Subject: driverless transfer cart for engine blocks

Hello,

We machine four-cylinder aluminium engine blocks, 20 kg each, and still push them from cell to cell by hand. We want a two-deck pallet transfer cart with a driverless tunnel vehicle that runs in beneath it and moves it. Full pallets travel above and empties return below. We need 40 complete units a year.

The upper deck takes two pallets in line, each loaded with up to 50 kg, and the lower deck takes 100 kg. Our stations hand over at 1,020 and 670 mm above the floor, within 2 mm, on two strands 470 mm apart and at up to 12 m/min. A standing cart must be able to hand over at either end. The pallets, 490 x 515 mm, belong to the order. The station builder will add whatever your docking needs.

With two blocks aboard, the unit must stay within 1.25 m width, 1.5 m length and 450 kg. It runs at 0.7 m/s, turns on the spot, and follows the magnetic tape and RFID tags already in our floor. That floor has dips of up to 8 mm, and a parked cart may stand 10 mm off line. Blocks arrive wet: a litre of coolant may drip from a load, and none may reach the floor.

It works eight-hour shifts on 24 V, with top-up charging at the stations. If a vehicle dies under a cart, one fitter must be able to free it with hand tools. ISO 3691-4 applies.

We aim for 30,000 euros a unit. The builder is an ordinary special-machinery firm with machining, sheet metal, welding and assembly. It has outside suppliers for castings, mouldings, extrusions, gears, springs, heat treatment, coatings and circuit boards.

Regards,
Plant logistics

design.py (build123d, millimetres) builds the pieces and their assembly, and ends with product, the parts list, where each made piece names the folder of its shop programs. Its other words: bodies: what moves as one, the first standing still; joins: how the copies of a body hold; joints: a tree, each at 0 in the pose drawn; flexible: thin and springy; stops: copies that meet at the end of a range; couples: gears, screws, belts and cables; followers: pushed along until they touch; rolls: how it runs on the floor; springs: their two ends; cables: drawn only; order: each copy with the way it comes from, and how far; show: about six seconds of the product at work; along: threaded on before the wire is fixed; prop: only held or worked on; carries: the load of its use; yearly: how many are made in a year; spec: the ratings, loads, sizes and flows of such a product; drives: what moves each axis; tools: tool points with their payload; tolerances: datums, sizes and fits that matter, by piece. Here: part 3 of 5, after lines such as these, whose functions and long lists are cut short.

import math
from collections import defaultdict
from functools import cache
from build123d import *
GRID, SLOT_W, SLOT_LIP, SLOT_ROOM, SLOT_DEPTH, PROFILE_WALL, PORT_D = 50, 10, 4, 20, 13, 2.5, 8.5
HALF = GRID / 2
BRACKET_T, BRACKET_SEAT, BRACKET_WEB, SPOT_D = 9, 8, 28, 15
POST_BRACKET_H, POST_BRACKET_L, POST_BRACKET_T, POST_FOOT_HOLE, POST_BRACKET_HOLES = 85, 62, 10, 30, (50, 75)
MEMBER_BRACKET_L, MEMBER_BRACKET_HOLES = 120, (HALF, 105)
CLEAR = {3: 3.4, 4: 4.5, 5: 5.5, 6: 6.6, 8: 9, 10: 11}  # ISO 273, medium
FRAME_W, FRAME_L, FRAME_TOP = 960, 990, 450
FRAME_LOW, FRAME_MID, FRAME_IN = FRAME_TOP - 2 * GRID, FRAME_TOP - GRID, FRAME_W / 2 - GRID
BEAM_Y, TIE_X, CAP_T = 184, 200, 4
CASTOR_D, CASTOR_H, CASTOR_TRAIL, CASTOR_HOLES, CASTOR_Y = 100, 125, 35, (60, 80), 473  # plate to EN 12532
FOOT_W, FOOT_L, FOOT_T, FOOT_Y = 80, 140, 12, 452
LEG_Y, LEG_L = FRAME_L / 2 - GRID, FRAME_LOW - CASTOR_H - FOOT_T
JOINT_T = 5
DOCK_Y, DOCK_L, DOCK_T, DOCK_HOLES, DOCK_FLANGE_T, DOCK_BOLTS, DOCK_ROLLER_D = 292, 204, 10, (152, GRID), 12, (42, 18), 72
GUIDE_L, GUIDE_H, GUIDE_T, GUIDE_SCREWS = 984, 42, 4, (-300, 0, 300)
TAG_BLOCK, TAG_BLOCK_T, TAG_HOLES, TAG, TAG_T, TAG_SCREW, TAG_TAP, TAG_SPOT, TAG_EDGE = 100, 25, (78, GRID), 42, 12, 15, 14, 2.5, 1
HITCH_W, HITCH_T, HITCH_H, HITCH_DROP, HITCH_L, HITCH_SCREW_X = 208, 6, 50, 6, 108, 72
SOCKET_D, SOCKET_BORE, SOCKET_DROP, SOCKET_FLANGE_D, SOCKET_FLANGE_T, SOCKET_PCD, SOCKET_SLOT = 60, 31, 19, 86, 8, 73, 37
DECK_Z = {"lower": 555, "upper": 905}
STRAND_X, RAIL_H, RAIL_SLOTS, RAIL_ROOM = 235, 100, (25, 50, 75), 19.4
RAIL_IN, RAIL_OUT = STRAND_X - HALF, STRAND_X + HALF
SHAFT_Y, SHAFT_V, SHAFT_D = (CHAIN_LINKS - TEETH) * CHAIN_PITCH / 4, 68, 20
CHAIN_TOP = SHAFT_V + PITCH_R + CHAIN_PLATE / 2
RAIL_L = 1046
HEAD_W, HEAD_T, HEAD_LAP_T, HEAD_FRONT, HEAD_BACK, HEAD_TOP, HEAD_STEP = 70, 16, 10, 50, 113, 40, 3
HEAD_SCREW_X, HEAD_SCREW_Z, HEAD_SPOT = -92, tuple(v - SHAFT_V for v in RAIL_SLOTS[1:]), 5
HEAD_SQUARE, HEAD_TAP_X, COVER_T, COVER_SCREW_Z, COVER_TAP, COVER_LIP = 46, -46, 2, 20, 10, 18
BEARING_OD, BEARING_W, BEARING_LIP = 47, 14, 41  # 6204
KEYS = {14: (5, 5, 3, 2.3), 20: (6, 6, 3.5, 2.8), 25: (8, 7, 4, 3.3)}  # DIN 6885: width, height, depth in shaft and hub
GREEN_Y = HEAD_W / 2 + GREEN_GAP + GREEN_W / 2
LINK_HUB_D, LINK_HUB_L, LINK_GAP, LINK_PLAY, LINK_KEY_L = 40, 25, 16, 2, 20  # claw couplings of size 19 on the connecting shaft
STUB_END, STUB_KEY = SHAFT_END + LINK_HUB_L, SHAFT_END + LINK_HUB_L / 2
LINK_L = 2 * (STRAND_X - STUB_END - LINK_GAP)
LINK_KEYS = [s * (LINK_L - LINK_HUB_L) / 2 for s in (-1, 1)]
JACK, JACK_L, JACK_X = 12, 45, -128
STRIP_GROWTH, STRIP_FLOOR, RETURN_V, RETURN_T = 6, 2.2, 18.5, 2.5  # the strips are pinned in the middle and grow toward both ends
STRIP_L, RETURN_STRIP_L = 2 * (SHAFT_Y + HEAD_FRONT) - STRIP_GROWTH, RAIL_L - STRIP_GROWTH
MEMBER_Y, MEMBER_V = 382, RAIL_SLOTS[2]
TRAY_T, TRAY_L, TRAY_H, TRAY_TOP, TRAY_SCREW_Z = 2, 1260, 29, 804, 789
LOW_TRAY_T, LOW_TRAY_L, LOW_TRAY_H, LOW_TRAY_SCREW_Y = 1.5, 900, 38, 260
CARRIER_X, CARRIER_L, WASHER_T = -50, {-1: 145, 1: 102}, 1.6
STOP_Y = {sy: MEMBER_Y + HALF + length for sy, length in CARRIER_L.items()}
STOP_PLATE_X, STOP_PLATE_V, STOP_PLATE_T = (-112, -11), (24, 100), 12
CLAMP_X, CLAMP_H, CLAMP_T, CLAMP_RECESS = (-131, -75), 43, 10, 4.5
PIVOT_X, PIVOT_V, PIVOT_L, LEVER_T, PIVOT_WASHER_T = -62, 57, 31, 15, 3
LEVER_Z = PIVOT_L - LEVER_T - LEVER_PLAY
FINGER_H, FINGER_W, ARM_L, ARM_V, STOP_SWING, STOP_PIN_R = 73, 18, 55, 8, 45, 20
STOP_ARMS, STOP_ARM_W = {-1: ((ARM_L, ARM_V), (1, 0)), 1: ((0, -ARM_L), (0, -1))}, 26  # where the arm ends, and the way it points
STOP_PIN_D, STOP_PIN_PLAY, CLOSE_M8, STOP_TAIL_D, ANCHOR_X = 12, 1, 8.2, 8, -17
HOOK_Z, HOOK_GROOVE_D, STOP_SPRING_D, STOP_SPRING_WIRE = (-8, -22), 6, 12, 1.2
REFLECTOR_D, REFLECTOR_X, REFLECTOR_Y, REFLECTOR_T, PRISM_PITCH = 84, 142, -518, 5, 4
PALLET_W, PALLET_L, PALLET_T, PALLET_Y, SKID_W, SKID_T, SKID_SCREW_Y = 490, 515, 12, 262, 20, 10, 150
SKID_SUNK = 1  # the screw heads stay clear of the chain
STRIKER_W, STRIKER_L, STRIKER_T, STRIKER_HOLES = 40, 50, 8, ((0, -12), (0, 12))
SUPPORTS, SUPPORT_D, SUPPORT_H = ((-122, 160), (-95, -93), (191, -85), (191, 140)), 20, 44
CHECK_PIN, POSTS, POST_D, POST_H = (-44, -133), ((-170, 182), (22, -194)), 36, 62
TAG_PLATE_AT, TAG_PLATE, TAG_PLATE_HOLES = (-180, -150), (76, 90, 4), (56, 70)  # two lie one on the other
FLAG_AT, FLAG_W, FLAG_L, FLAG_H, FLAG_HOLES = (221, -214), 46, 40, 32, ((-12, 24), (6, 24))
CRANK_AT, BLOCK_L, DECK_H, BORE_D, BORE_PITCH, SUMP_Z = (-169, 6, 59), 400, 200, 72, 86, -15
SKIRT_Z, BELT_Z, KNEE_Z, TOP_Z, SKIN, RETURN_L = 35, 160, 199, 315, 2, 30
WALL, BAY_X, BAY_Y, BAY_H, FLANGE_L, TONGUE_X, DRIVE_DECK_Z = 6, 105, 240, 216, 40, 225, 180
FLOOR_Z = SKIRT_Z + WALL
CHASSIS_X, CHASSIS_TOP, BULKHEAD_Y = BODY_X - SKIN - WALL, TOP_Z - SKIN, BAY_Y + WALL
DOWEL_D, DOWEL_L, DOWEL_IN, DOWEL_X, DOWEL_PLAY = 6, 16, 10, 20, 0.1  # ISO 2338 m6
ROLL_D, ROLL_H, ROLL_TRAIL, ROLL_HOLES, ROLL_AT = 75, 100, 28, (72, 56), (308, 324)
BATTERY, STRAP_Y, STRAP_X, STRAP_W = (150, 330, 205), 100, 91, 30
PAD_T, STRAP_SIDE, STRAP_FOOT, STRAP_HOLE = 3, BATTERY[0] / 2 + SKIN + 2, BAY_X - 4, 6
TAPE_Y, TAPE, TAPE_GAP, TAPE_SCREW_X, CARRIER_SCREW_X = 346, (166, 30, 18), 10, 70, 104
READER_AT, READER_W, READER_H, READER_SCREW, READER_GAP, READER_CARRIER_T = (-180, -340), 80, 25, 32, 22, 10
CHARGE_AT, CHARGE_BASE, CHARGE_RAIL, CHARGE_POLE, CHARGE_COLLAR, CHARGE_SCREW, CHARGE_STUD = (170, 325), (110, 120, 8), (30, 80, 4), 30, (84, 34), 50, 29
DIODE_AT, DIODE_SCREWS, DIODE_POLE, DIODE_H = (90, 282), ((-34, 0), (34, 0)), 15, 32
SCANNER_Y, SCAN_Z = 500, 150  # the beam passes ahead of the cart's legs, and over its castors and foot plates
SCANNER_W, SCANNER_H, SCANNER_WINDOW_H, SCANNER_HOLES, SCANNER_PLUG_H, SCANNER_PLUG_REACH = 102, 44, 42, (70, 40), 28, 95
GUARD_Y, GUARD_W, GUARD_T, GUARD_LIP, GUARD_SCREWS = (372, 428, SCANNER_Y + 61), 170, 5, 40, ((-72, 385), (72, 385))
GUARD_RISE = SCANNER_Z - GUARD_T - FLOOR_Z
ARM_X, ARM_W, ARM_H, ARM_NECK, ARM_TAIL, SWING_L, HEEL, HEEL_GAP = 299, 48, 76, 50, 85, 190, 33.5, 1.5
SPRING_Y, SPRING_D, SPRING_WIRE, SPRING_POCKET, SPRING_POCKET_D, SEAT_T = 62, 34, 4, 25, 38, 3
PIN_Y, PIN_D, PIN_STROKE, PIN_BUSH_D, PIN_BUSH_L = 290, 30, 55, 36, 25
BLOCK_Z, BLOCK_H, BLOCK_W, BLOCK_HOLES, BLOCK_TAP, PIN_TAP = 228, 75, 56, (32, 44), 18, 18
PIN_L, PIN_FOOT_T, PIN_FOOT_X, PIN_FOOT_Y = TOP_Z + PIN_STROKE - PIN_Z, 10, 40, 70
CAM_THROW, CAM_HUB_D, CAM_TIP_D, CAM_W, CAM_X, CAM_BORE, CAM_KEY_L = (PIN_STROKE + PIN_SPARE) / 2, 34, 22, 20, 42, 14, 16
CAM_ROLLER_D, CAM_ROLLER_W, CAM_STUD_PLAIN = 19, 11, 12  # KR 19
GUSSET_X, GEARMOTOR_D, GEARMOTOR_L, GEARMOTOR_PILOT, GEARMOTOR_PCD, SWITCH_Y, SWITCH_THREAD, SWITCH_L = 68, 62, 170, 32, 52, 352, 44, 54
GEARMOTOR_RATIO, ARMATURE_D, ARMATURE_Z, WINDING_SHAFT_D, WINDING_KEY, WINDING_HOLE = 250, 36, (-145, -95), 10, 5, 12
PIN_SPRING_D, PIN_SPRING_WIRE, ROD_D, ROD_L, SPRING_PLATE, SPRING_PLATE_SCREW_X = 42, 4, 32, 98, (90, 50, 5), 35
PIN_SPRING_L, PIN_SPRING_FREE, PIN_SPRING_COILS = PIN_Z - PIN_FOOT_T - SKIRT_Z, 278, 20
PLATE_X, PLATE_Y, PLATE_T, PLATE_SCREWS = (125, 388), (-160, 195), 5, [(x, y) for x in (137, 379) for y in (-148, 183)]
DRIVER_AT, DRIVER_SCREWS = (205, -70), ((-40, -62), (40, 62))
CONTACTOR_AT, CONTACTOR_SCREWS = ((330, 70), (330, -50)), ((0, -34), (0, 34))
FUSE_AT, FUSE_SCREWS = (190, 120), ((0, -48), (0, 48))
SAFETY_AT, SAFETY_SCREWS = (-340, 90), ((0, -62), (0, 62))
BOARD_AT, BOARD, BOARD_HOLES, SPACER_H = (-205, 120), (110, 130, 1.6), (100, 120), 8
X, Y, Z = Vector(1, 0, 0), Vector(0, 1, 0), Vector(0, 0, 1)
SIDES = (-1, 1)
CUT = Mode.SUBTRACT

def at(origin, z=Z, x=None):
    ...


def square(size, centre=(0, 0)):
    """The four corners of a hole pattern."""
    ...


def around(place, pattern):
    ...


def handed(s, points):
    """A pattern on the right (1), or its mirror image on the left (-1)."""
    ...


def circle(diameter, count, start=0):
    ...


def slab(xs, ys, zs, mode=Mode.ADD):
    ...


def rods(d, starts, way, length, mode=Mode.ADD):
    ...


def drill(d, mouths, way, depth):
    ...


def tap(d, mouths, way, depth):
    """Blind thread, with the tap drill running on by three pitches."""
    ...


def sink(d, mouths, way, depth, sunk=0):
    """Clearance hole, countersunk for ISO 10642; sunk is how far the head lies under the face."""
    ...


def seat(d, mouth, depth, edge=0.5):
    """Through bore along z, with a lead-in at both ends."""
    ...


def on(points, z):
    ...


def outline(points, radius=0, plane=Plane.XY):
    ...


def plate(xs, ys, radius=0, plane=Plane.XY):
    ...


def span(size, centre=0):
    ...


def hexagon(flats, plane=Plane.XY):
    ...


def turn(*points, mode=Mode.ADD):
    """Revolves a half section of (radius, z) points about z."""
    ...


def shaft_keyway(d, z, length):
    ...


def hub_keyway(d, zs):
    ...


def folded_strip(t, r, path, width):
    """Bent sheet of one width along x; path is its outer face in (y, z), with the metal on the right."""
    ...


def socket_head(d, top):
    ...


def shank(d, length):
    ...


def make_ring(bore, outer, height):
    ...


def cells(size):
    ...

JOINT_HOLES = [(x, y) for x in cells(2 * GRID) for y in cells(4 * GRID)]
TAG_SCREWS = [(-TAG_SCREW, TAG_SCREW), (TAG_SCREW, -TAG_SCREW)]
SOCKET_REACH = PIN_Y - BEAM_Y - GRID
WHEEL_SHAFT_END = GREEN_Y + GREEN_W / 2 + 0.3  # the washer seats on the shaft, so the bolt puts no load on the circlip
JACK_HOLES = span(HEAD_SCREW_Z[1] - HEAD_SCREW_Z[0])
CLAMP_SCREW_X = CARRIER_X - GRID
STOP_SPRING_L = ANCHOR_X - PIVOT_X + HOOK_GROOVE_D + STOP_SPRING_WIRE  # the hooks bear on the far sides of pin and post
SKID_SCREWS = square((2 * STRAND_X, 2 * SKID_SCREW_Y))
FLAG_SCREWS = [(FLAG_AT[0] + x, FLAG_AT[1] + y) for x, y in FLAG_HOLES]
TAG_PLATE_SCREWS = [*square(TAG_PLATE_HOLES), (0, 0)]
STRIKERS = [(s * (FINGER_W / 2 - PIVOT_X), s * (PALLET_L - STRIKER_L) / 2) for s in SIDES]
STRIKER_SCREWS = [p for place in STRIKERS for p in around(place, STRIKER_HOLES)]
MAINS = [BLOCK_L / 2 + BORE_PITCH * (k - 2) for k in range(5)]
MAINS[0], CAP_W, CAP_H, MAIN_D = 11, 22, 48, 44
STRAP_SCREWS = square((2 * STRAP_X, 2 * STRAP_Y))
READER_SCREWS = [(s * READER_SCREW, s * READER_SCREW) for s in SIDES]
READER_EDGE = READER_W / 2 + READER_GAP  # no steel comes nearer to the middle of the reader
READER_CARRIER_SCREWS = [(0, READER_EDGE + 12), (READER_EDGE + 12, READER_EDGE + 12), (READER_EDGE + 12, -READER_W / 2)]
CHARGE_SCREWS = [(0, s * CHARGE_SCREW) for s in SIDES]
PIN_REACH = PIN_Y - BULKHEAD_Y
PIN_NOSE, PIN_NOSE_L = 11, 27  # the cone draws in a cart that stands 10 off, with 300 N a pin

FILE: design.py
def make_coupling_pin():
    r = PIN_D / 2 - 0.05
    with BuildPart() as part:
        turn((0, 0), (r - 1, 0), (r, 1), (r, PIN_L - PIN_NOSE_L), (r - PIN_NOSE, PIN_L), (0, PIN_L))
        tap(8, [(0, 0, 0)], Z, PIN_TAP)
    return part.part


def make_pin_foot():
    """Its edge runs beside the bulkhead, which keeps it from turning."""
    near = PIN_REACH - 0.6
    with BuildPart() as part:
        extrude(outline([(-PIN_FOOT_X, near), (-PIN_FOOT_X, -20), (20, -PIN_FOOT_Y), (PIN_FOOT_X, -PIN_FOOT_Y), (PIN_FOOT_X, near)], 3), -PIN_FOOT_T)
        drill(CLEAR[8], [(0, 0, 0)], -Z, PIN_FOOT_T)
    return part.part


def make_pin_spring():
    return make_ring(PIN_SPRING_D - 2 * PIN_SPRING_WIRE, PIN_SPRING_D, PIN_SPRING_L)  # the room that its coils take


def make_spring_plate():
    """Goes in from below with its rod and the slack spring. The two draw screws wind it up in turn, and let it down again until the spring is slack."""
    with BuildPart() as part:
        extrude(plate(span(SPRING_PLATE[0]), span(SPRING_PLATE[1]), 6), -SPRING_PLATE[2])
        drill(CLEAR[5], [(0, 0, 0)], -Z, SPRING_PLATE[2])
        drill(CLEAR[6], [(s * SPRING_PLATE_SCREW_X, 0, 0) for s in SIDES], -Z, SPRING_PLATE[2])
    return part.part


def make_spring_rod():
    r = ROD_D / 2
    with BuildPart() as part:
        turn((0, 0), (r, 0), (r, ROD_L - 6), (r - 3, ROD_L), (0, ROD_L))
        tap(5, [(0, 0, 0)], Z, 14)
    return part.part


def make_pin_cam():
    """A crank whose roller presses the pin's foot down; the shaft is z, the throw lies along -x, and a set screw bears on the key."""
    hub, tip = CAM_HUB_D / 2, CAM_TIP_D / 2
    side = Y.rotate(Axis.Z, math.degrees(math.asin((hub - tip) / CAM_THROW)))
    flank = [side * hub, side * tip - X * CAM_THROW]
    with BuildPart() as part:
        with BuildSketch():
            with BuildLine():
                Line(*flank)
                ThreePointArc(flank[1], (-CAM_THROW - tip, 0), (flank[1].X, -flank[1].Y))
                Line(*[(p.X, -p.Y) for p in flank[::-1]])
                ThreePointArc((flank[0].X, -flank[0].Y), (hub, 0), flank[0])
            make_face()
        extrude(amount=CAM_W)
        seat(CAM_BORE, (0, 0, 0), CAM_W)
        hub_keyway(CAM_BORE, (0, CAM_W))
        drill(8, [(-CAM_THROW, 0, 0)], Z, CAM_W)
        drill(4, [(hub, 0, CAM_W / 2)], -X, hub)
    return part.part


def make_cam_stud():
    """z = 0 is the face of the crank."""
    with BuildPart() as part:
        turn(*shank(8, CAM_W), (4, 0), (7.5, 0), (7.5, 2), (5, 2), (5, CAM_ROLLER_W - 1), (7.5, CAM_ROLLER_W - 1), (7.5, CAM_ROLLER_W + 1), (0, CAM_ROLLER_W + 1))
        socket_head(5, CAM_ROLLER_W + 1)
    return part.part


def make_cam_roller():
    """Its needles are left off."""
    r, top = CAM_ROLLER_D / 2, CAM_ROLLER_W + 0.5
    with BuildPart() as part:
        turn((7.6, 0.5), (r, 0.5), (r, top), (7.6, top), (7.6, top - 1.6), (5.03, top - 1.6), (5.03, 2.1), (7.6, 2.1))
    return part.part


CAM_BACK = GUSSET_X + WALL - CAM_X - CAM_W  # from the gear motor's flange
CAM_KEY_Z = CAM_BACK + CAM_KEY_L / 2 + 2


def make_pin_gearmotor():
    r, pilot = GEARMOTOR_D / 2, GEARMOTOR_PILOT / 2
    with BuildPart() as part:
        turn((0, -25), (8.6, -25), (8.6, 5), (pilot, 5), (pilot, 0), (r, 0), (r, -72), (r - 2, -74), (r - 2, 16 - GEARMOTOR_L), (r - 8, 14 - GEARMOTOR_L), (r - 8, -GEARMOTOR_L), (0, -GEARMOTOR_L))
        drill(5, on(circle(GEARMOTOR_PCD, 4, 45), 0), -Z, 12)
        drill(WINDING_SHAFT_D + 0.1, [(0, 0, 0)], -Z, GEARMOTOR_L)
        drill(ARMATURE_D + 1, [(0, 0, ARMATURE_Z[0] - 0.2)], Z, ARMATURE_Z[1] - ARMATURE_Z[0] + 0.4)
    return part.part


def make_pin_gearmotor_rotor():
    """The hand release of the pin: with the side panel off, 125 turns of a hexagon key in its rear end wind the crank to dead centre, where the pin stays down."""
    r, end, (back, front) = WINDING_SHAFT_D / 2, -GEARMOTOR_L - 8, ARMATURE_Z
    with BuildPart() as part:
        turn((0, end), (r - 0.5, end), (r, end + 0.5), (r, back), (ARMATURE_D / 2, back), (ARMATURE_D / 2, front), (r, front), (r, -25.2), (0, -25.2))
        extrude(hexagon(WINDING_KEY, Plane.XY.offset(end)), 7, mode=CUT)
    return part.part


def make_pin_gearmotor_shaft():
    r, end = CAM_BORE / 2, CAM_BACK + CAM_W - 0.5
    with BuildPart() as part:
        turn((0, -24.9), (8.5, -24.9), (8.5, CAM_BACK), (r, CAM_BACK), (r, end - 0.5), (r - 0.5, end), (0, end))
        shaft_keyway(CAM_BORE, CAM_KEY_Z, CAM_KEY_L)
    return part.part


def make_pin_switch():
    with BuildPart() as part:
        turn((0, 0), (6, 0), (6, SWITCH_THREAD), (4, SWITCH_THREAD), (4, SWITCH_L), (0, SWITCH_L))
    return part.part


# ---------------------------------------------------------------- vehicle: electrics

def make_battery():
    w, l, h = BATTERY
    with BuildPart() as part:
        extrude(plate(span(w), span(l), 6), h)
        rods(18, [(s * 45, 140, h) for s in SIDES], Z, 12)
    return part.part


def make_battery_pad():
    """As the strap squeezes it."""
    with BuildPart() as part:
        slab(span(BATTERY[0] - 10), span(STRAP_W), (0, PAD_T))
    return part.part


def make_battery_tray():
    end = BATTERY[1] / 2 + SKIN + 2
    with BuildPart() as part:
        folded_strip(SKIN, SKIN, [(end, 35), (end, 0), (-end, 0), (-end, 35)], 2 * BAY_X - 8)
        drill(STRAP_HOLE, on(STRAP_SCREWS, 0), Z, SKIN)
    return part.part


def make_battery_strap():
    side, top, foot = STRAP_SIDE, BATTERY[2] + PAD_T + SKIN, STRAP_FOOT
    with BuildPart() as part:
        folded_strip(SKIN, SKIN, [(-foot, SKIN), (-side, SKIN), (-side, top), (side, top), (side, SKIN), (foot, SKIN)], STRAP_W)
        drill(STRAP_HOLE, [(0, s * STRAP_X, 0) for s in SIDES], Z, SKIN)
    return part.part


def electrical_plate(s, *threads):
    """For the right (1) or the left (-1) deck."""
    with BuildPart() as part:
        extrude(plate(sorted(s * x for x in PLATE_X), PLATE_Y, 5), -PLATE_T)
        drill(CLEAR[5], on(handed(s, PLATE_SCREWS), 0), -Z, PLATE_T)
        drill(12, [(s * ARM_X, -SPRING_Y, 0)], -Z, PLATE_T)  # clears the screw of the spring seat
        for d, points in ((4, around(*handed(s, [DRIVER_AT]), DRIVER_SCREWS)), *threads):
            drill(d, on(points, 0), -Z, PLATE_T)
    return part.part


def make_power_plate():
    return electrical_plate(1, (4, around(FUSE_AT, FUSE_SCREWS) + [p for place in CONTACTOR_AT for p in around(place, CONTACTOR_SCREWS)]))


def make_control_plate():
    return electrical_plate(-1, (4, around(SAFETY_AT, SAFETY_SCREWS)), (3, square(BOARD_HOLES, BOARD_AT)))


def unit_foot(width, length, screws):
    extrude(plate(span(width), span(length), 3), 4)
    drill(CLEAR[4], on(screws, 0), Z, 4)

def make_motor_driver():
    with BuildPart() as part:
        unit_foot(100, 136, DRIVER_SCREWS)
        slab(span(100), span(112), (0, 30))
        for s in SIDES:  # plugs: supply, bus, safe torque off and encoder output at +y; motor and encoder at -y
            slab(span(90), span(16, s * 44), (30, 42))
    return part.part


def make_contactor():
    with BuildPart() as part:
        unit_foot(24, 82, CONTACTOR_SCREWS)
        rods(52, [(0, 0, 0)], Z, 52)
        rods(10, [(0, s * 14, 52) for s in SIDES], Z, 10)
        slab((-34, -24), span(14), (20, 40))  # coil plug
    return part.part


def make_fuse_holder():
    with BuildPart() as part:
        unit_foot(32, 108, FUSE_SCREWS)
        slab(span(32), span(84), (0, 26))
        rods(10, [(0, s * 26, 26) for s in SIDES], Z, 10)
    return part.part


def make_safety_controller():
    with BuildPart() as part:
        unit_foot(68, 136, SAFETY_SCREWS)
        slab(span(68), span(112), (0, 50))
        for row in (-1, 0, 1):  # plugs; the middle one has the outputs for brakes and safe torque off
            slab(span(62), span(14, row * 46), (50, 60))
    return part.part


def make_controller_board():
    with BuildPart() as part:
        extrude(plate(span(BOARD[0]), span(BOARD[1])), BOARD[2])
        drill(3.2, on(square(BOARD_HOLES), 0), Z, BOARD[2])
    return part.part


def make_board_spacer():
    with BuildPart() as part:
        extrude(hexagon(5.5), SPACER_H)
        rods(3, [(0, 0, 0)], -Z, 4)
        drill(3, [(0, 0, SPACER_H)], -Z, 6)
    return part.part


def make_tape_sensor():
    with BuildPart() as part:
        extrude(plate(span(TAPE[0]), span(TAPE[1]), 3), -TAPE[2])
        rods(12, [(-45, 0, 0)], Z, 14)
        drill(4, [(s * TAPE_SCREW_X, 0, 0) for s in SIDES], -Z, 10)
    return part.part


def make_sensor_carrier():
    with BuildPart() as part:
        extrude(plate(span(2 * CARRIER_SCREW_X + 20), span(TAPE[1] + 4), 4), 3)
        drill(CLEAR[5], [(s * CARRIER_SCREW_X, 0, 0) for s in SIDES], Z, 3)
        drill(CLEAR[4], [(s * TAPE_SCREW_X, 0, 0) for s in SIDES], Z, 3)
        drill(15, [(-45, 0, 0)], Z, 3)
    return part.part


def make_tag_reader():
    with BuildPart() as part:
        extrude(plate(span(READER_W), span(READER_W), 6), READER_H)
        rods(12, [(0, 0, READER_H)], Z, 12)
        drill(CLEAR[5], on(READER_SCREWS, 0), Z, READER_H)
    return part.part


def make_reader_carrier():
    """Holds the reader out beside the floor plate, with no metal before its face or in a ring round it."""
    reach = (-READER_W / 2 - 12, READER_EDGE + 24)
    with BuildPart() as part:
        extrude(plate(reach, reach, 8), -READER_CARRIER_T)
        drill(5, on(READER_SCREWS, 0), -Z, READER_CARRIER_T)
        sink(5, on(READER_CARRIER_SCREWS, -READER_CARRIER_T), Z, READER_CARRIER_T)
    return part.part


def make_charging_base():
    """Insulates the contacts: it lies under the floor plate, and its collar lines the window there."""
    w, l, t = CHARGE_BASE
    with BuildPart() as part:
        extrude(plate(span(w), span(l), 5), -t)
        extrude(plate(*map(span, CHARGE_COLLAR), 4), CHARGE_STUD - 12)
        drill(10, [(s * CHARGE_POLE, 0, -t) for s in SIDES], Z, t + CHARGE_STUD)
        sink(5, on(CHARGE_SCREWS, -t), Z, t)
    return part.part


def make_charging_contact():
    """A rail with its stud; a brush 10 wide lies fully on it with the vehicle 10 off, and can't reach the other."""
    w, l, t = CHARGE_RAIL
    with BuildPart() as part:
        slab(span(w), span(l), (-CHARGE_BASE[2] - t, -CHARGE_BASE[2]))
        chamfer(part.edges().filter_by(Axis.X).group_by(Axis.Z)[0], t - 1)
        rods(10, [(0, 0, -CHARGE_BASE[2])], Z, CHARGE_BASE[2] + CHARGE_STUD)
    return part.part


def make_charge_diode():
    """Keeps the contacts dead away from the station."""
    with BuildPart() as part:
        unit_foot(82, 36, DIODE_SCREWS)
        slab(span(54), span(36), (0, 22))
        rods(10, [(s * DIODE_POLE, 0, 0) for s in SIDES], Z, DIODE_H)
    return part.part


def make_laser_scanner():
    with BuildPart() as part:
        extrude(plate(span(SCANNER_W), span(SCANNER_W - 4), 14), SCANNER_H)
        rods(14, [(0, 0, SCANNER_PLUG_H)], -Y, SCANNER_PLUG_REACH)  # M12 plug
        drill(5, on(square(SCANNER_HOLES, (0, 20)), 0), Z, 10)
    return part.part


def make_scanner_window():
    with BuildPart() as part:
        turn((0, 0), (34, 0), (43, 34), (43, SCANNER_WINDOW_H - 2), (41, SCANNER_WINDOW_H), (0, SCANNER_WINDOW_H))
    return part.part


def make_scanner_guard():
    """Steps up from the floor plate, and holds a scanner out beyond nose or tail, under the overhang of the decks."""
    back, step, front = GUARD_Y
    with BuildPart() as part:
        folded_strip(GUARD_T, GUARD_T, [(front, GUARD_RISE + GUARD_LIP), (front, GUARD_RISE), (step, GUARD_RISE), (step, 0), (back, 0)], GUARD_W)
        drill(CLEAR[6], on(GUARD_SCREWS, 0), Z, GUARD_T)
        drill(CLEAR[5], on(square(SCANNER_HOLES, (0, SCANNER_Y + 20)), GUARD_RISE), Z, GUARD_T)
    return part.part


def barrel(d, length):
    """The threaded body of a panel device."""
    rods(d, [(0, 0, 0)], -Z, length)


def make_start_button():
    with BuildPart() as part:
        barrel(22, 42)
        extrude(plate(span(30), (-16, 38), 2), 2)
        turn((0, 2), (14.5, 2), (14.5, 9), (13.5, 10), (0, 10))
    return part.part


def make_start_button_cap():
    with BuildPart() as part:
        turn((0, 10), (13, 10), (13, 12), (11, 13.5), (0, 14))
    return part.part


def make_start_button_label():
    with BuildPart() as part:
        slab(span(26), (17, 35), (2, 2.6))
    return part.part


def make_pendant_socket():
    with BuildPart() as part:
        barrel(22, 26)
        extrude(outline([(20, 0), (0, 20), (-20, 0), (0, -20)], 4), 3)
        turn((0, 3), (11, 3), (11, 15), (9, 15), (9, 8), (0, 8))
        rods(4, on(circle(28, 4), 3), Z, 1.5)
        rods(1.2, on(circle(12, 10) + circle(5, 4), 8), Z, 5)
    return part.part


def make_sounder():
    with BuildPart() as part:
        barrel(50, 24)
        turn((0, 0), (43, 0), (43, 5), (33, 6), (32, 20), (0, 20))
        for z, radius in ((20, 4), (6, 2), (5, 2)):
            fillet(part.edges().filter_by(GeomType.CIRCLE).filter_by_position(Axis.Z, z - 0.01, z + 0.01), radius)
    return part.part


def make_stop_button():
    with BuildPart() as part:
        barrel(22, 42)
        turn((0, 0), (15, 0), (15, 10), (10, 10), (10, 20), (20, 22), (20, 30), (14, 35), (0, 36))
    return part.part


def make_mode_switch():
    """Picks automatic or manual running by its key."""
    with BuildPart() as part:
        barrel(22, 42)
        turn((0, 0), (15, 0), (15, 9), (14, 10), (9, 10), (9, 14), (0, 14))
        extrude(plate(span(22), (13, 36), 6, Plane.YZ), 1.2, both=True)
    return part.part


def make_isolator():
    with BuildPart() as part:
        barrel(50, 30)
        turn((0, 0), (32, 0), (32, 6), (22, 12), (0, 12))
        slab(span(9), span(42), (12, 28))
    return part.part


def make_radio():
    with BuildPart() as part:
        barrel(50, 24)
        turn((0, 0), (34, 0), (34, 8), (30, 32), (24, 40), (0, 42))
    return part.part


# ---------------------------------------------------------------- layout: where each copy lies, what it moves with, and when it goes in

places, bodies, joins = defaultdict(list), {"vehicle": [], "cart": []}, []
joints, couples, stops, followers, springs, drives, wheels = [], [], [], [], [], [], []


def xyz(v):
    return [round(c, 4) + 0 for c in v]


class Kit:
    """A sub-assembly with a frame of its own, and its steps in order."""
    count = defaultdict(int)

    def __init__(self, name, body, frame=Location()):
        Kit.count[name] += 1
        self.name, self.body, self.frame, self.steps, self.last = f"{name} {Kit.count[name]}", body, frame, [], None

    def point(self, p):
        return (self.frame * Pos(p)).position

    def way(self, v):
        return self.point(v) - self.frame.position

    def copy(self, piece, place, body=None):
        places[piece].append(self.frame * place)
        bodies.setdefault(body or self.body, []).append(name := f"{piece}-{len(places[piece])}")
        return name

    def step(self, copies, way, travel, batch=None):
        way = xyz(self.way(way).normalized())
        if batch and self.last == (batch, way):
            self.steps[-1]["put"] += copies
        else:
            self.steps.append({"put": list(copies), "from": way, "travel": travel} if self.steps else {"put": list(copies)})
        self.last = (batch, way) if len(self.steps) > 1 else None

    def put(self, piece, place, way=None, travel=40, body=None, batch=False):
        """A copy comes along its own z, unless a way is given."""
        name = self.copy(piece, place, body)
        self.step([name], (place * Pos(Z)).position - place.position if way is None else way, travel, batch and piece.split()[0])
        return name

    def unit(self, place, way, travel, *parts):
        """The parts of one bought unit, as (piece, body) or (piece, body, place)."""
        names = [self.copy(p[0], p[2] if len(p) > 2 else place, p[1]) for p in parts]
        self.step(names, way, travel)
        return names

    def screws(self, piece, seats, out, body=None, flats=None, spare=4):
        return [self.put(piece, at(spot, out, flats), travel=int(piece.partition(",")[0].rpartition("x")[2]) + spare, body=body, batch=True) for spot in seats]

    def bolt(self, piece, bar, feet, out, grip, spare=4):
        """Screws into slot nuts; feet are on the face of the bar."""
        for foot in feet:
            bar.nut(piece.partition(",")[0].split()[-1][:2], self.point(foot), self.way(out))
        return self.screws(piece, [Vector(foot) + out * grip for foot in feet], out, spare=spare)

    def fit(self, kit, way=Z, travel=60):
        self.steps.append({"group": kit.name, "steps": kit.steps})
        self.steps.append({"put": ["@" + kit.name], "from": xyz(self.way(way).normalized()), "travel": travel} if len(self.steps) > 1 else {"put": ["@" + kit.name]})
        self.last = None

    def fit_on_dowels(self, kit, off, way, travel):
        """It comes from way, and at last along its dowels."""
        path = [xyz(self.way(off) * (DOWEL_L - DOWEL_IN + 1)), xyz(self.way(way) * travel)]
        self.steps += [{"group": kit.name, "steps": kit.steps}, {"put": ["@" + kit.name], "path": path}]
        self.last = None

    def dowels(self, holder, mouths, out, body=None):
        joins.extend([self.put("Dowel 6x16", at(Vector(mouth) - out * DOWEL_IN, out), travel=DOWEL_L, body=body, batch=True), holder, "press"] for mouth in mouths)

    def hinge(self, name, parent, point, axis, **more):
        joints.append({"name": name, "type": "hinge", "on": parent, "moves": name, "at": xyz(self.point(point)), "axis": xyz(self.way(axis)), **more})


class Bar(Kit):
    """A length of profile, with its slot nuts, which are set to a gauge and stay there."""

    def __init__(self, piece, start, axis, across, length):
        super().__init__(piece.lower(), "cart")
        self.axis, self.length = axis, length
        self.bar = self.put(piece, at(start, axis, across))

    def nut(self, size, foot, out):
        self.put(f"Slot nut {size}", at(foot, out, self.axis), self.axis, self.length + 20, batch=True)


def brace(kit, corner, a, bar_a, b, bar_b, width=GRID):
    """A bracket in a corner: one leg runs along a on bar_a, the other along b on bar_b."""
    corner, across = Vector(corner), a.cross(b)
    kit.put("Angle bracket" if width == GRID else "Double bracket", at(corner, across, a), a + b, 20)
    for along, out, bar in ((a, b, bar_a), (b, a, bar_b)):
        kit.bolt("Cap screw M8x20", bar, [corner + along * HALF + across * z for z in cells(width)], out, BRACKET_SEAT, 16)


def castor(kit, name, piece, point, parent, d, trail, screw, holes, height):
    place, axle = Pos(point), Vector(point) + Vector(0, -trail, d / 2)
    *_, wheel = kit.unit(place, -Z, 30, (piece + " plate", parent), (piece + " fork", name + " swivel"), (piece + " wheel", name + " wheel", at(axle, X)))
    for spot in on(square(holes, point), height - 3):
        kit.put(screw, at(spot, -Z, Y), travel=20)
    kit.hinge(name + " swivel", parent, (*point[:2], height - 11), Z)
    kit.hinge(name + " wheel", name + " swivel", axle, -X)
    wheels.append([name + " wheel", wheel])


HAND, END = {-1: "left", 1: "right"}, {-1: "front", 1: "rear"}
SOCKETS = {-1: "Coupling socket", 1: "Slotted socket"}
CORNERS = [(sx, sy) for sx in SIDES for sy in SIDES]


def lay_leg(frame, sx, sy, side, end):
    x, y, foot_z = sx * (FRAME_IN + HALF), sy * LEG_Y, CASTOR_H + FOOT_T
    bar, leg = Bar("Leg", (x, y, foot_z), Z, X, LEG_L), Kit("leg with castor", "cart")
    leg.fit(bar)
    leg.put("Foot plate", at((x, y, foot_z), Z, X * sy), -Z, 20)
    leg.screws("Countersunk screw M10x30", [(x, y + d, CASTOR_H) for d in cells(2 * GRID)], -Z)
    castor(leg, f"{END[sy]} {HAND[sx]} castor", "Castor", (x, sy * CASTOR_Y, 0), "cart", CASTOR_D, CASTOR_TRAIL, "Hex bolt M8x16, thread lock", CASTOR_HOLES, CASTOR_H)
    frame.fit(leg, -Z, 30)
    face = Vector(sx * FRAME_W / 2, y, FRAME_LOW)
    frame.put("Joint plate", at(face, X * sx, Y), travel=20)
    for dy, dz in JOINT_HOLES:
        frame.bolt("Cap screw M8x16", side if dz > 0 else bar, [face + Y * dy + Z * dz], X * sx, JOINT_T)
    brace(frame, (sx * FRAME_IN, y + sy * HALF, FRAME_LOW), -X * sx, end, -Z, bar)
    brace(frame, (x, y - sy * GRID, FRAME_LOW), -Y * sy, side, -Z, bar)


def lay_docking_roller(frame, sx, sy, side):
    name, out = f"{END[sy]} {HAND[sx]} docking roller", X * sx
    centre = Vector(sx * FRAME_W / 2, sy * DOCK_Y, FRAME_MID)
    dock = Kit("docking roller", "cart", at(centre, out, Y * sx))
    dock.put("Roller plate", Location())
    dock.unit(Pos(Z * DOCK_T), Z, 20, ("Docking flange", "cart"), ("Docking roller", name))
    dock.screws("Hex bolt M8x20", [(s * DOCK_BOLTS[0], DOCK_BOLTS[1], DOCK_T + DOCK_FLANGE_T) for s in SIDES], Z, flats=Y)
    dock.screws("Cap screw M6x16", [(s * DOCK_BOLTS[0], -DOCK_BOLTS[1], DOCK_T + DOCK_FLANGE_T - 5) for s in SIDES], Z)
    dock.hinge(name, "cart", Z * 35, Z)
    frame.fit(dock, out, 20)
    frame.bolt("Cap screw M8x20", side, [centre + Y * dy + Z * dz for dy, dz in square(DOCK_HOLES)], out, DOCK_T)


def cap(kit, place, bar):
    joins.append([kit.put("End cap", place, travel=20), bar.bar, "press"])


def lay_frame():
    frame = Kit("base frame", "cart")
    sides = {s: Bar("Side rail", (s * (FRAME_IN + HALF), -FRAME_L / 2, FRAME_MID), Y, X, FRAME_L) for s in SIDES}
    ends = {s: Bar("End rail", (-FRAME_IN, s * (FRAME_L / 2 - HALF), FRAME_MID), X, Y, 2 * FRAME_IN) for s in SIDES}
    beams = {s: Bar("Cross beam", (-FRAME_IN, s * BEAM_Y, FRAME_MID), X, Y, 2 * FRAME_IN) for s in SIDES}
    ties = {s: Bar("Tie bar", (s * TIE_X, GRID - BEAM_Y, FRAME_LOW + HALF), Y, X, 2 * (BEAM_Y - GRID)) for s in SIDES}
    for bar in (sides[-1], *ends.values(), *beams.values(), sides[1], *ties.values()):
        frame.fit(bar, Z, 120)
    for sx, sy in CORNERS:
        for y, inward, bar in ((FRAME_L / 2 - GRID, -1, ends[sy]), (BEAM_Y + GRID, 1, beams[sy]), (BEAM_Y - GRID, -1, beams[sy])):
            brace(frame, (sx * FRAME_IN, sy * y, FRAME_MID), -X * sx, bar, Y * sy * inward, sides[sx], 2 * GRID)
        brace(frame, (sx * (TIE_X + HALF), sy * (BEAM_Y - GRID), FRAME_LOW + HALF), X * sx, beams[sy], -Y * sy, ties[sx])
    for sx, sy in CORNERS:
        lay_leg(frame, sx, sy, sides[sx], ends[sy])
        lay_docking_roller(frame, sx, sy, sides[sx])
        cap(frame, at((sx * (FRAME_IN + HALF), sy * FRAME_L / 2, FRAME_MID), Y * sy, X), sides[sx])
    for s in SIDES:
        frame.put("Guide angle", at((s * FRAME_W / 2, 0, FRAME_TOP), Z, Y * s), travel=20)
        frame.bolt("Button screw M8x16", sides[s], [(s * (FRAME_IN + HALF), y, FRAME_TOP) for y in GUIDE_SCREWS], Z, GUIDE_T)
        hitch = Kit("coupling", "cart", at((0, s * (BEAM_Y + GRID), FRAME_LOW - HITCH_DROP), Z, X * s))
        hitch.put("Coupling angle", Location())
        hitch.put(SOCKETS[s], Pos(0, SOCKET_REACH, HITCH_T), travel=30)
        hitch.screws("Cap screw M6x14, thread lock", on(around((0, SOCKET_REACH), circle(SOCKET_PCD, 3, 90)), HITCH_T + SOCKET_FLANGE_T), Z)
        frame.fit(hitch, Y * s, 20)
        frame.bolt("Cap screw M8x16", beams[s], [(i * HITCH_SCREW_X, s * (BEAM_Y + GRID), FRAME_LOW + HALF) for i in SIDES], Y * s, HITCH_T)
    face = Vector(0, -FRAME_L / 2, FRAME_MID)
    frame.put("Tag block", at(face, -Y, X), travel=20)
    feet = [face + X * dx + Z * dz for dx, dz in square(TAG_HOLES)]
    for foot in feet:
        frame.put("Washer M8", at(foot - Y * (TAG_BLOCK_T - TAG_SPOT), -Y), travel=10, batch=True)
    frame.bolt("Cap screw M8x35", ends[-1], feet, -Y, TAG_BLOCK_T - TAG_SPOT + WASHER_T)
    frame.put("Coded tag", at(face - Y * TAG_BLOCK_T, -Y, X), travel=20)
    frame.screws("Cap screw M4x20, nylon patch", [face + Vector(dx, 4 - TAG_BLOCK_T - TAG_T, dz) for dx, dz in TAG_SCREWS], -Y)
    return frame, beams


HEAD_SHAFTS = {(-1, -1): "Idler shaft", (1, -1): "Wheel shaft", (-1, 1): "Rear wheel shaft", (1, 1): "Rear stub shaft"}


def lay_head(level, sx, sy):
    """x points out of the deck's end, and the green wheel, where there is one, lies toward +y. The two rear shafts turn as one."""
    name, driven, face = f"{level} rear shaft" if sy > 0 else f"{level} {HAND[sx]} front shaft", sx != sy, HEAD_W / 2
    frame = at((sx * STRAND_X, sy * SHAFT_Y, DECK_Z[level] + SHAFT_V), Z, Y * sy)
    head, along = Kit("head", name, frame), at((0, 0, 0), Y, Z)
    shaft = head.put(HEAD_SHAFTS[sx, sy], along)
    joins.append([head.put("Key 6x6x28", along, Z, 10), shaft, "press"])
    sprocket = head.put("Sprocket", along, -Y, 70)
    for s, piece in ((-1, "Head plate right"), (1, "Head plate left")):
        cheek = Kit("head plate", "cart", frame)
        plate_ = cheek.put(piece, at(Y * s * face, Y * s, X))
        outer, inner = cheek.unit(at(Y * s * (face - BEARING_W), Y * s), Y * s, 20, ("Head bearing outer ring", "cart"), ("Head bearing inner ring", name))
        head.fit(cheek, Y * s, 110 if driven and s > 0 else 30)
        joins.extend([[inner, shaft, "press"]] + [[outer, plate_, "press"]] * (s > 0))
        if s < 0 or not driven:
            joins.append([head.put("Circlip", at(Y * s * (face + 0.05), Y * s, Z), travel=10), shaft, "snap"])
    if driven:
        head.put("Wheel spacer", at(Y * face, Y), travel=90)
        joins.append([head.put("Key 6x6x28", Pos(Y * GREEN_Y) * along, Z, 10), shaft, "press"])
        head.unit(Pos(Y * GREEN_Y) * along, Y, 60, ("Green wheel centre", name), ("Green tyre", name))
        head.put("Wheel washer", at(Y * WHEEL_SHAFT_END, Y), travel=10)
        head.screws("Wheel bolt M8x20, thread lock", [Y * (WHEEL_SHAFT_END + 3)], Y)
    if sy > 0:
        joins.append([head.put("Key 6x6x20", Pos(Y * sx * STUB_KEY) * along, Z, 10), shaft, "press"])
    if driven or sy < 0:
        head.hinge(name, "cart", (0, 0, 0), Y * -sy)  # the cart has no motor: the station turns the green wheel at its end by friction
    return head, sprocket


def lay_rear_heads(deck, level, heads, rails):
    """Both heads are pushed into the couplings of the connecting shaft and go onto the rails together; the hubs are set last."""
    link = Kit("connecting shaft", heads[-1, 1].body, at((0, SHAFT_Y, DECK_Z[level] + SHAFT_V), X, Z))
    shaft, hubs = link.put("Connecting shaft", Location()), []
    for s, z in zip(SIDES, LINK_KEYS):
        joins.append([link.put("Key 6x6x20", Pos(Z * z), X, 10), shaft, "press"])
        middle = Z * s * (LINK_L + LINK_GAP) / 2
        link.unit(Pos(middle), Z * s, LINK_HUB_L + 5, *[("Shaft coupling hub", None, at(middle - Z * i * LINK_GAP / 2, Z * i, X)) for i in SIDES], ("Shaft coupling spider", None))
        link.fit(heads[s, 1], Z * s, LINK_HUB_L + 5)
        hubs += [middle + Z * i * (LINK_GAP + LINK_HUB_L) / 2 for i in SIDES]
    deck.fit(link, Y, 180)
    for s in SIDES:
        fasten_head(deck, heads[s, 1], 1, rails[s])
    _, height, depth, _ = KEYS[SHAFT_D]
    deck.screws("Set screw M5x8, thread lock", [link.point(hub + X * (SHAFT_D / 2 - depth + height + 8)) for hub in hubs], Z, link.body)


def fasten_head(deck, head, sy, rail):
    frame = head.frame
    for s in SIDES:
        out = head.way(Y * s)
        deck.bolt("Button screw M8x16", rail, [head.point((HEAD_SCREW_X, s * HALF, z)) for z in HEAD_SCREW_Z], out, HEAD_LAP_T - HEAD_SPOT, 14)
        if sy < 0:
            block, jack = Vector(JACK_X, s * HALF, sum(HEAD_SCREW_Z) / 2), Kit("tensioner", "cart", frame)
            jack.put("Tensioner block", at(block, Y * s, X))
            screw = Kit("jack screw", "cart", frame)
            screw.screws("Hex bolt M5x30", [block + Y * s * JACK / 2 + X * (-HEAD_BACK - 30 - JACK_X)], -X)
            screw.put("Nut M5", at(block + Y * s * JACK / 2 - X * JACK / 2, -X, Z), X, 25)
            jack.fit(screw, -X, 25)
            deck.fit(jack, out, 20)
            deck.bolt("Cap screw M6x22", rail, [head.point(block + Z * z) for z in JACK_HOLES], out, JACK)


def lay_stop(deck, level, sy, member):
    """x and y lie as one sees the stop from outside, y up from the underside of the rail; z = 0 is the end of the carrier."""
    name, out, right = f"{level} {END[sy]} stop", Y * sy, X * -sy
    stop, kind, length = Kit("stop", "cart", at((0, sy * STOP_Y[sy], DECK_Z[level]), out, right)), "Rear stop" if sy > 0 else "Stop", CARRIER_L[sy]
    carrier = Bar(kind + " carrier", stop.point((CARRIER_X, MEMBER_V, 0)), -out, X, length)
    stop.fit(carrier)
    back = Kit("stop plate", "cart", stop.frame)
    plate_ = back.put("Stop plate", Location())
    joins.append([back.put("Spring post", Pos(ANCHOR_X, PIVOT_V - STOP_PIN_R), -Z, 15), plate_, "press"])
    stop.fit(back, Z, 20)
    stop.screws("Countersunk screw M10x30", [(CARRIER_X, MEMBER_V, STOP_PLATE_T)], Z)
    corner = Vector(CARRIER_X - HALF, MEMBER_V, 0)
    stop.put("Angle bracket", at(corner, -Y, -X), -X - Z, 20)
    stop.put("Stop clamp", Pos(Z * STOP_PLATE_T), travel=20)
    stop.screws("Cap screw M8x35", [(CLAMP_SCREW_X, MEMBER_V, -BRACKET_SEAT)], -Z)
    stop.put("Nut M8", Pos(CLAMP_SCREW_X, MEMBER_V, STOP_PLATE_T + CLAMP_T - CLAMP_RECESS), travel=15)
    stop.bolt("Cap screw M8x20", carrier, [corner - Z * HALF], -X, BRACKET_SEAT, 16)
    pivot = Vector(PIVOT_X, PIVOT_V, STOP_PLATE_T)
    stop.put("Stop pivot", Pos(pivot), travel=10)
    lever = Kit("stop lever", name, stop.frame * Pos(pivot))
    arm = lever.put(kind + " lever", Pos(Z * LEVER_Z))
    joins.append([lever.put("Stop bush", Location(), -Z, 20), arm, "press"])
    pin = lever.put("Stop pin", Pos(0, -STOP_PIN_R, -STOP_PLATE_T), -Z, 20)
    lever.screws("Cap screw M8x25, thread lock", [(0, -STOP_PIN_R, LEVER_Z + LEVER_T)], Z)
    axle, way = Vector(*STOP_ARMS[sy][0], LEVER_Z + LEVER_T / 2), Vector(STOP_ARMS[sy][1])
    roller = Kit("stop roller", name, lever.frame * at(axle, way))
    roller.put("Shoulder screw, thread lock", Location())
    roller.put("Stop roller", Pos(Z * 2.15), -Z, 35, name + " roller")
    roller.put("Washer M10", Location(), -Z, 20)
    lever.fit(roller, way, 20)
    stop.fit(lever, Z, 60)
    stop.put("Pivot washer", Pos(pivot + Z * PIVOT_L), travel=10)
    stop.screws("Cap screw M8x45, thread lock", [pivot + Z * (PIVOT_L + PIVOT_WASHER_T)], Z)
    for z in HOOK_Z:  # either spring alone keeps the stop shut
        hook = Vector(PIVOT_X - (HOOK_GROOVE_D + STOP_SPRING_WIRE) / 2, PIVOT_V - STOP_PIN_R, z)
        spring = stop.put("Stop spring", at(hook, X, Y), -Z, 30)
        springs.append({"copy": spring, "from": [name, xyz(stop.point(hook))], "to": ["cart", xyz(stop.point(hook + X * STOP_SPRING_L))]})
    stop.hinge(name, "cart", pivot + Z * PIVOT_L / 2, -Z, range=[0, STOP_SWING])  # the station's cam presses a front roller down, and a rear one aside
    roller.hinge(name + " roller", name, Z * 9, Z)
    stops.extend({"joint": name, "at": angle, "between": [pin, plate_]} for angle in (0, STOP_SWING))
    root = stop.point(corner - Z * length)
    deck.put("Angle bracket", at(root, out.cross(right), -right), out, 20)
    deck.bolt("Cap screw M8x20", member, [root - right * HALF], out, BRACKET_SEAT, 16)
    deck.fit(stop, out, GRID + 10)
    deck.screws("Cap screw M10x55", [stop.point((CARRIER_X, MEMBER_V, SLOT_DEPTH - GRID - length))], -out, spare=20)
    deck.bolt("Cap screw M8x20", carrier, [root + out * HALF], -right, BRACKET_SEAT, 16)


def lay_deck(level):
    deck, z = Kit(level + " deck", "cart"), DECK_Z[level]
    rails = {s: Bar("Conveyor rail", (s * STRAND_X, -RAIL_L / 2, z + RAIL_H / 2), Y, X, RAIL_L) for s in SIDES}
    members = {s: Bar("Deck member", (s * RAIL_IN, s * MEMBER_Y, z + MEMBER_V), -X * s, -Y * s, 2 * RAIL_IN) for s in SIDES}
    for bar in (rails[-1], *members.values(), rails[1]):
        deck.fit(bar, Z, 120)
    for sx, sy in CORNERS:
        corner, along, inward = Vector(sx * RAIL_IN, sy * (MEMBER_Y - HALF), z + MEMBER_V), -Y * sy, -X * sx
        deck.put("Member bracket", at(corner, along.cross(inward), along), along + inward, 20)
        deck.bolt("Cap screw M8x20", rails[sx], [corner + along * d for d in MEMBER_BRACKET_HOLES], inward, BRACKET_SEAT)
        deck.bolt("Cap screw M8x20", members[sy], [corner + inward * HALF], along, BRACKET_SEAT)
    for s in SIDES:
        deck.put("Wear strip", at((s * STRAND_X, 0, z + RAIL_H), Y * -s, X * s), Y, STRIP_L)
        deck.put("Return strip", at((s * STRAND_X, 0, z + RETURN_V + RETURN_T / 2), Y, X), Y, RAIL_L + 10)
        deck.screws("Set screw M5x20, thread lock", [(s * STRAND_X, 0, z + RAIL_H + STRIP_FLOOR - 0.7)], Z)
        deck.screws("Set screw M5x8, thread lock", [(s * STRAND_X, 0, z + SLOT_DEPTH - 0.2)], -Z, spare=16)
        lay_stop(deck, level, s, members[s])
    heads, sprockets = {}, {}
    for corner in CORNERS:
        heads[corner], sprockets[corner] = lay_head(level, *corner)
    lay_rear_heads(deck, level, heads, rails)
    for sx in SIDES:
        front, rear = heads[sx, -1], heads[sx, 1]
        deck.fit(front, -Y, 180)
        fasten_head(deck, front, -1, rails[sx])
        chain = deck.copy("Chain", at((sx * STRAND_X, 0, z + SHAFT_V), X, Y))
        deck.steps.append({"put": [chain], "in_place": "threaded"})  # drawn through the rail, then closed
        couples.append({"follows": front.body, "drive": rear.body, "between": [sprockets[sx, -1], sprockets[sx, 1]], "belt": chain})
        for head in (front, rear):
            deck.put("Head cover", head.frame * Rot(0, 0, -90), head.way(X), 120)
            deck.screws("Button screw M4x10, nylon patch", [head.point((HEAD_FRONT + COVER_T, s * (HEAD_W - HEAD_T) / 2, COVER_SCREW_Z)) for s in SIDES], head.way(X))
    if level == "lower":
        deck.put("Lower tray", Pos(Z * z), -Z, 50)
        for s in SIDES:
            deck.bolt("Button screw M8x12, thread lock", rails[s], [(s * RAIL_IN, i * LOW_TRAY_SCREW_Y, z + RAIL_SLOTS[0]) for i in SIDES], -X * s, LOW_TRAY_T, 24)
    else:
        face, height = STRAND_X - HEAD_W / 2, z + SHAFT_V
        screw, centre = Vector(face - REFLECTOR_T, -SHAFT_Y - HEAD_TAP_X, height), Vector(REFLECTOR_X, REFLECTOR_Y, height)
        deck.put("Reflector bracket", at((face, REFLECTOR_Y + REFLECTOR_T, height), Y, -Z), -X, 15)
        deck.put("Washer M6", at(screw, -X), travel=10)
        deck.screws("Hex bolt M6x16, thread lock", [screw - X * WASHER_T], -X, flats=Z)
        deck.put("Reflector", at(centre, -Y, X), travel=20)
        deck.screws("Black screw M4x16, nylon patch", [centre - Y * 7], -Y)
        deck.put("Nut M4", at(centre + Y * REFLECTOR_T, Y), travel=12)
    return deck, rails


def lay_cart():
    """The left posts go up first; deck, tray and beams are offered to them from the side, and the right posts close on these."""
    cart, (frame, beams), top = Kit("cart", "cart"), lay_frame(), DECK_Z["upper"]
    posts = {(sx, sy): Bar("Post", (sx * (RAIL_OUT + HALF), sy * BEAM_Y, FRAME_TOP), Z, X, top - FRAME_TOP) for sx, sy in CORNERS}
    heads = {s: Bar("Post beam", (-RAIL_OUT, s * (BEAM_Y + HALF), top - GRID), X, Y, 2 * RAIL_OUT) for s in SIDES}
    deck, rails = lay_deck("lower")
    corner = lambda sx, sy, s: Vector(sx * (RAIL_OUT + HALF) + s * HALF, sy * (BEAM_Y + HALF), FRAME_TOP)

    def foot(sx, sy, s):
        cart.put("Post bracket", at(corner(sx, sy, s), Y * -s, X * s), X * s + Z, 20)
        cart.bolt("Cap screw M8x20", beams[sy], [corner(sx, sy, s) + X * s * POST_FOOT_HOLE], Z, POST_BRACKET_T)

    cart.fit(frame)
    for sx, sy in CORNERS:
        foot(sx, sy, -sx)
    for sx in SIDES:
        for sy in SIDES:
            cart.fit(posts[sx, sy], X * sx, 20)
            foot(sx, sy, sx)
            for s in SIDES:
                cart.bolt("Cap screw M8x20", posts[sx, sy], [corner(sx, sy, s) + Z * z for z in POST_BRACKET_HOLES], X * s, POST_BRACKET_T)
            cap(cart, Pos(sx * (RAIL_OUT + HALF), sy * BEAM_Y, top), posts[sx, sy])
        if sx < 0:
            cart.fit(deck, X, 30)
        for sy in SIDES:
            brace(cart, (sx * RAIL_OUT, sy * (BEAM_Y + GRID), DECK_Z["lower"] + RAIL_SLOTS[2]), X * sx, posts[sx, sy], Y * sy, rails[sx])
        if sx < 0:
            cart.put("Upper tray", Pos(Z * (TRAY_TOP - TRAY_H)), X, 30)
        for sy in SIDES:
            cart.bolt("Button screw M8x12, thread lock", posts[sx, sy], [(sx * RAIL_OUT, sy * (BEAM_Y - HALF), TRAY_SCREW_Z)], -X * sx, TRAY_T)
        for sy in SIDES:
            if sx < 0:
                cart.fit(heads[sy], X, 30)
            brace(cart, (sx * RAIL_OUT, sy * BEAM_Y, top - HALF), -X * sx, heads[sy], -Y * sy, posts[sx, sy])
    deck, rails = lay_deck("upper")
    cart.fit(deck, Z, 30)
    for sx, sy in CORNERS:
        brace(cart, (sx * STRAND_X, sy * (BEAM_Y + GRID), top), -Z, heads[sy], Y * sy, rails[sx])
    return cart


PALLET_TOP = DECK_Z["upper"] + CHAIN_TOP + SKID_T + PALLET_T
PALLET_RUN, PALLET_OUT = 330, round(SHAFT_Y + HEAD_FRONT - PALLET_Y + PALLET_L / 2) + 5

def lay_pallet(sy):
    name = END[sy] + " pallet"
    pallet = Kit("pallet", name, Pos(0, sy * PALLET_Y, PALLET_TOP))
    pallet.put("Pallet plate", Location())
    for s in SIDES:
        pallet.put("Pallet skid", Pos(s * STRAND_X, 0, -PALLET_T - SKID_T / 2), -Z, 20, batch=True)
    pallet.screws("Countersunk screw M5x20, thread lock", on(SKID_SCREWS, SKID_SUNK - PALLET_T - SKID_T), -Z)
    for p in STRIKERS:
        pallet.put("Pallet striker", Pos(*p, -PALLET_T - STRIKER_T), -Z, 20, batch=True)
    pallet.screws("Countersunk screw M5x20, thread lock", on(STRIKER_SCREWS, -PALLET_T - STRIKER_T), -Z)
    pins = [pallet.put(piece, Pos(*p), travel=20, batch=True) for piece, points in (("Support pin", SUPPORTS), ("Check pin", [CHECK_PIN]), ("Guide post", POSTS)) for p in points]
    pallet.screws("Countersunk screw M8x25, thread lock", on([*SUPPORTS, CHECK_PIN], -PALLET_T), -Z)
    pallet.screws("Countersunk screw M8x30, thread lock", on(POSTS, -PALLET_T), -Z)
    for z in (0, TAG_PLATE[2]):
        pallet.put("Tag plate", Pos(*TAG_PLATE_AT, z), travel=20)
    pallet.screws("Button screw M5x16, thread lock", on(around(TAG_PLATE_AT, TAG_PLATE_SCREWS), 2 * TAG_PLATE[2]), Z)
    pallet.put("Pallet flag", Pos(*FLAG_AT), travel=20)
    pallet.screws("Button screw M5x12, thread lock", on(FLAG_SCREWS, 3), Z)
    block, *_ = pallet.unit(Pos(CRANK_AT), Z, 80, ("Engine block", name), *[("Main bearing cap", name, Pos(CRANK_AT) * Pos(X * x)) for x in MAINS])
    joins.extend([block, pin, "rests"] for pin in pins[:len(SUPPORTS)])
    joints.append({"name": name, "type": "slide", "on": "cart", "moves": name, "at": [0, sy * PALLET_Y, PALLET_TOP], "axis": [0, sy, 0], "range": [0, PALLET_OUT], "after": {f"upper {END[sy]} stop": STOP_SWING}, "lifts_off": True, "comes_out": True})
    return pallet


HALVES = {1: Location(), -1: Rot(0, 0, 180)}


def lay_chassis():
    chassis = Kit("chassis", "vehicle")
    weld = lambda a, others: joins.extend([a, b, "weld"] for b in others)  # MAG fillet welds, stitched
    floor = chassis.put("Floor plate", Pos(Z * FLOOR_Z))
    walls = {s: chassis.put("Bay wall", at((s * BAY_X, 0, 0), X * s, Y * s), Z, 20) for s in SIDES}
    bridges = {s: chassis.put("Cable bridge", HALVES[s] * Pos(Z * BAY_H), Z, 20) for s in SIDES}
    decks = {s: chassis.put("Drive deck", at(Z * (DRIVE_DECK_Z + WALL * (s < 0)), Z * s, X * s), X * s, 20) for s in SIDES}
    heads = {s: chassis.put("Bulkhead", HALVES[-s], Y * s, 180) for s in SIDES}
    gussets = {s: chassis.put("Motor gusset", HALVES[-s] * at(X * (GUSSET_X + WALL), -X, -Y), Y * s, 170) for s in SIDES}
    shelves = {(sx, sy): chassis.put("Castor shelf", at(Z * (ROLL_H + WALL * (sx != sy)), Z * sx * sy, X * sx), Y * sy, 20) for sx, sy in CORNERS}
    for s in SIDES:
        weld(walls[s], [floor, decks[s], *bridges.values()])
        weld(heads[s], [floor, bridges[s], gussets[s], *walls.values(), *decks.values(), shelves[-1, s], shelves[1, s]])
        weld(gussets[s], [floor])
        weld(chassis.put("Side wall", at((s * CHASSIS_X, 0, 0), X * s, Y * s), X * s, 20), [decks[s], *heads.values(), shelves[s, -1], shelves[s, 1]])
    return chassis
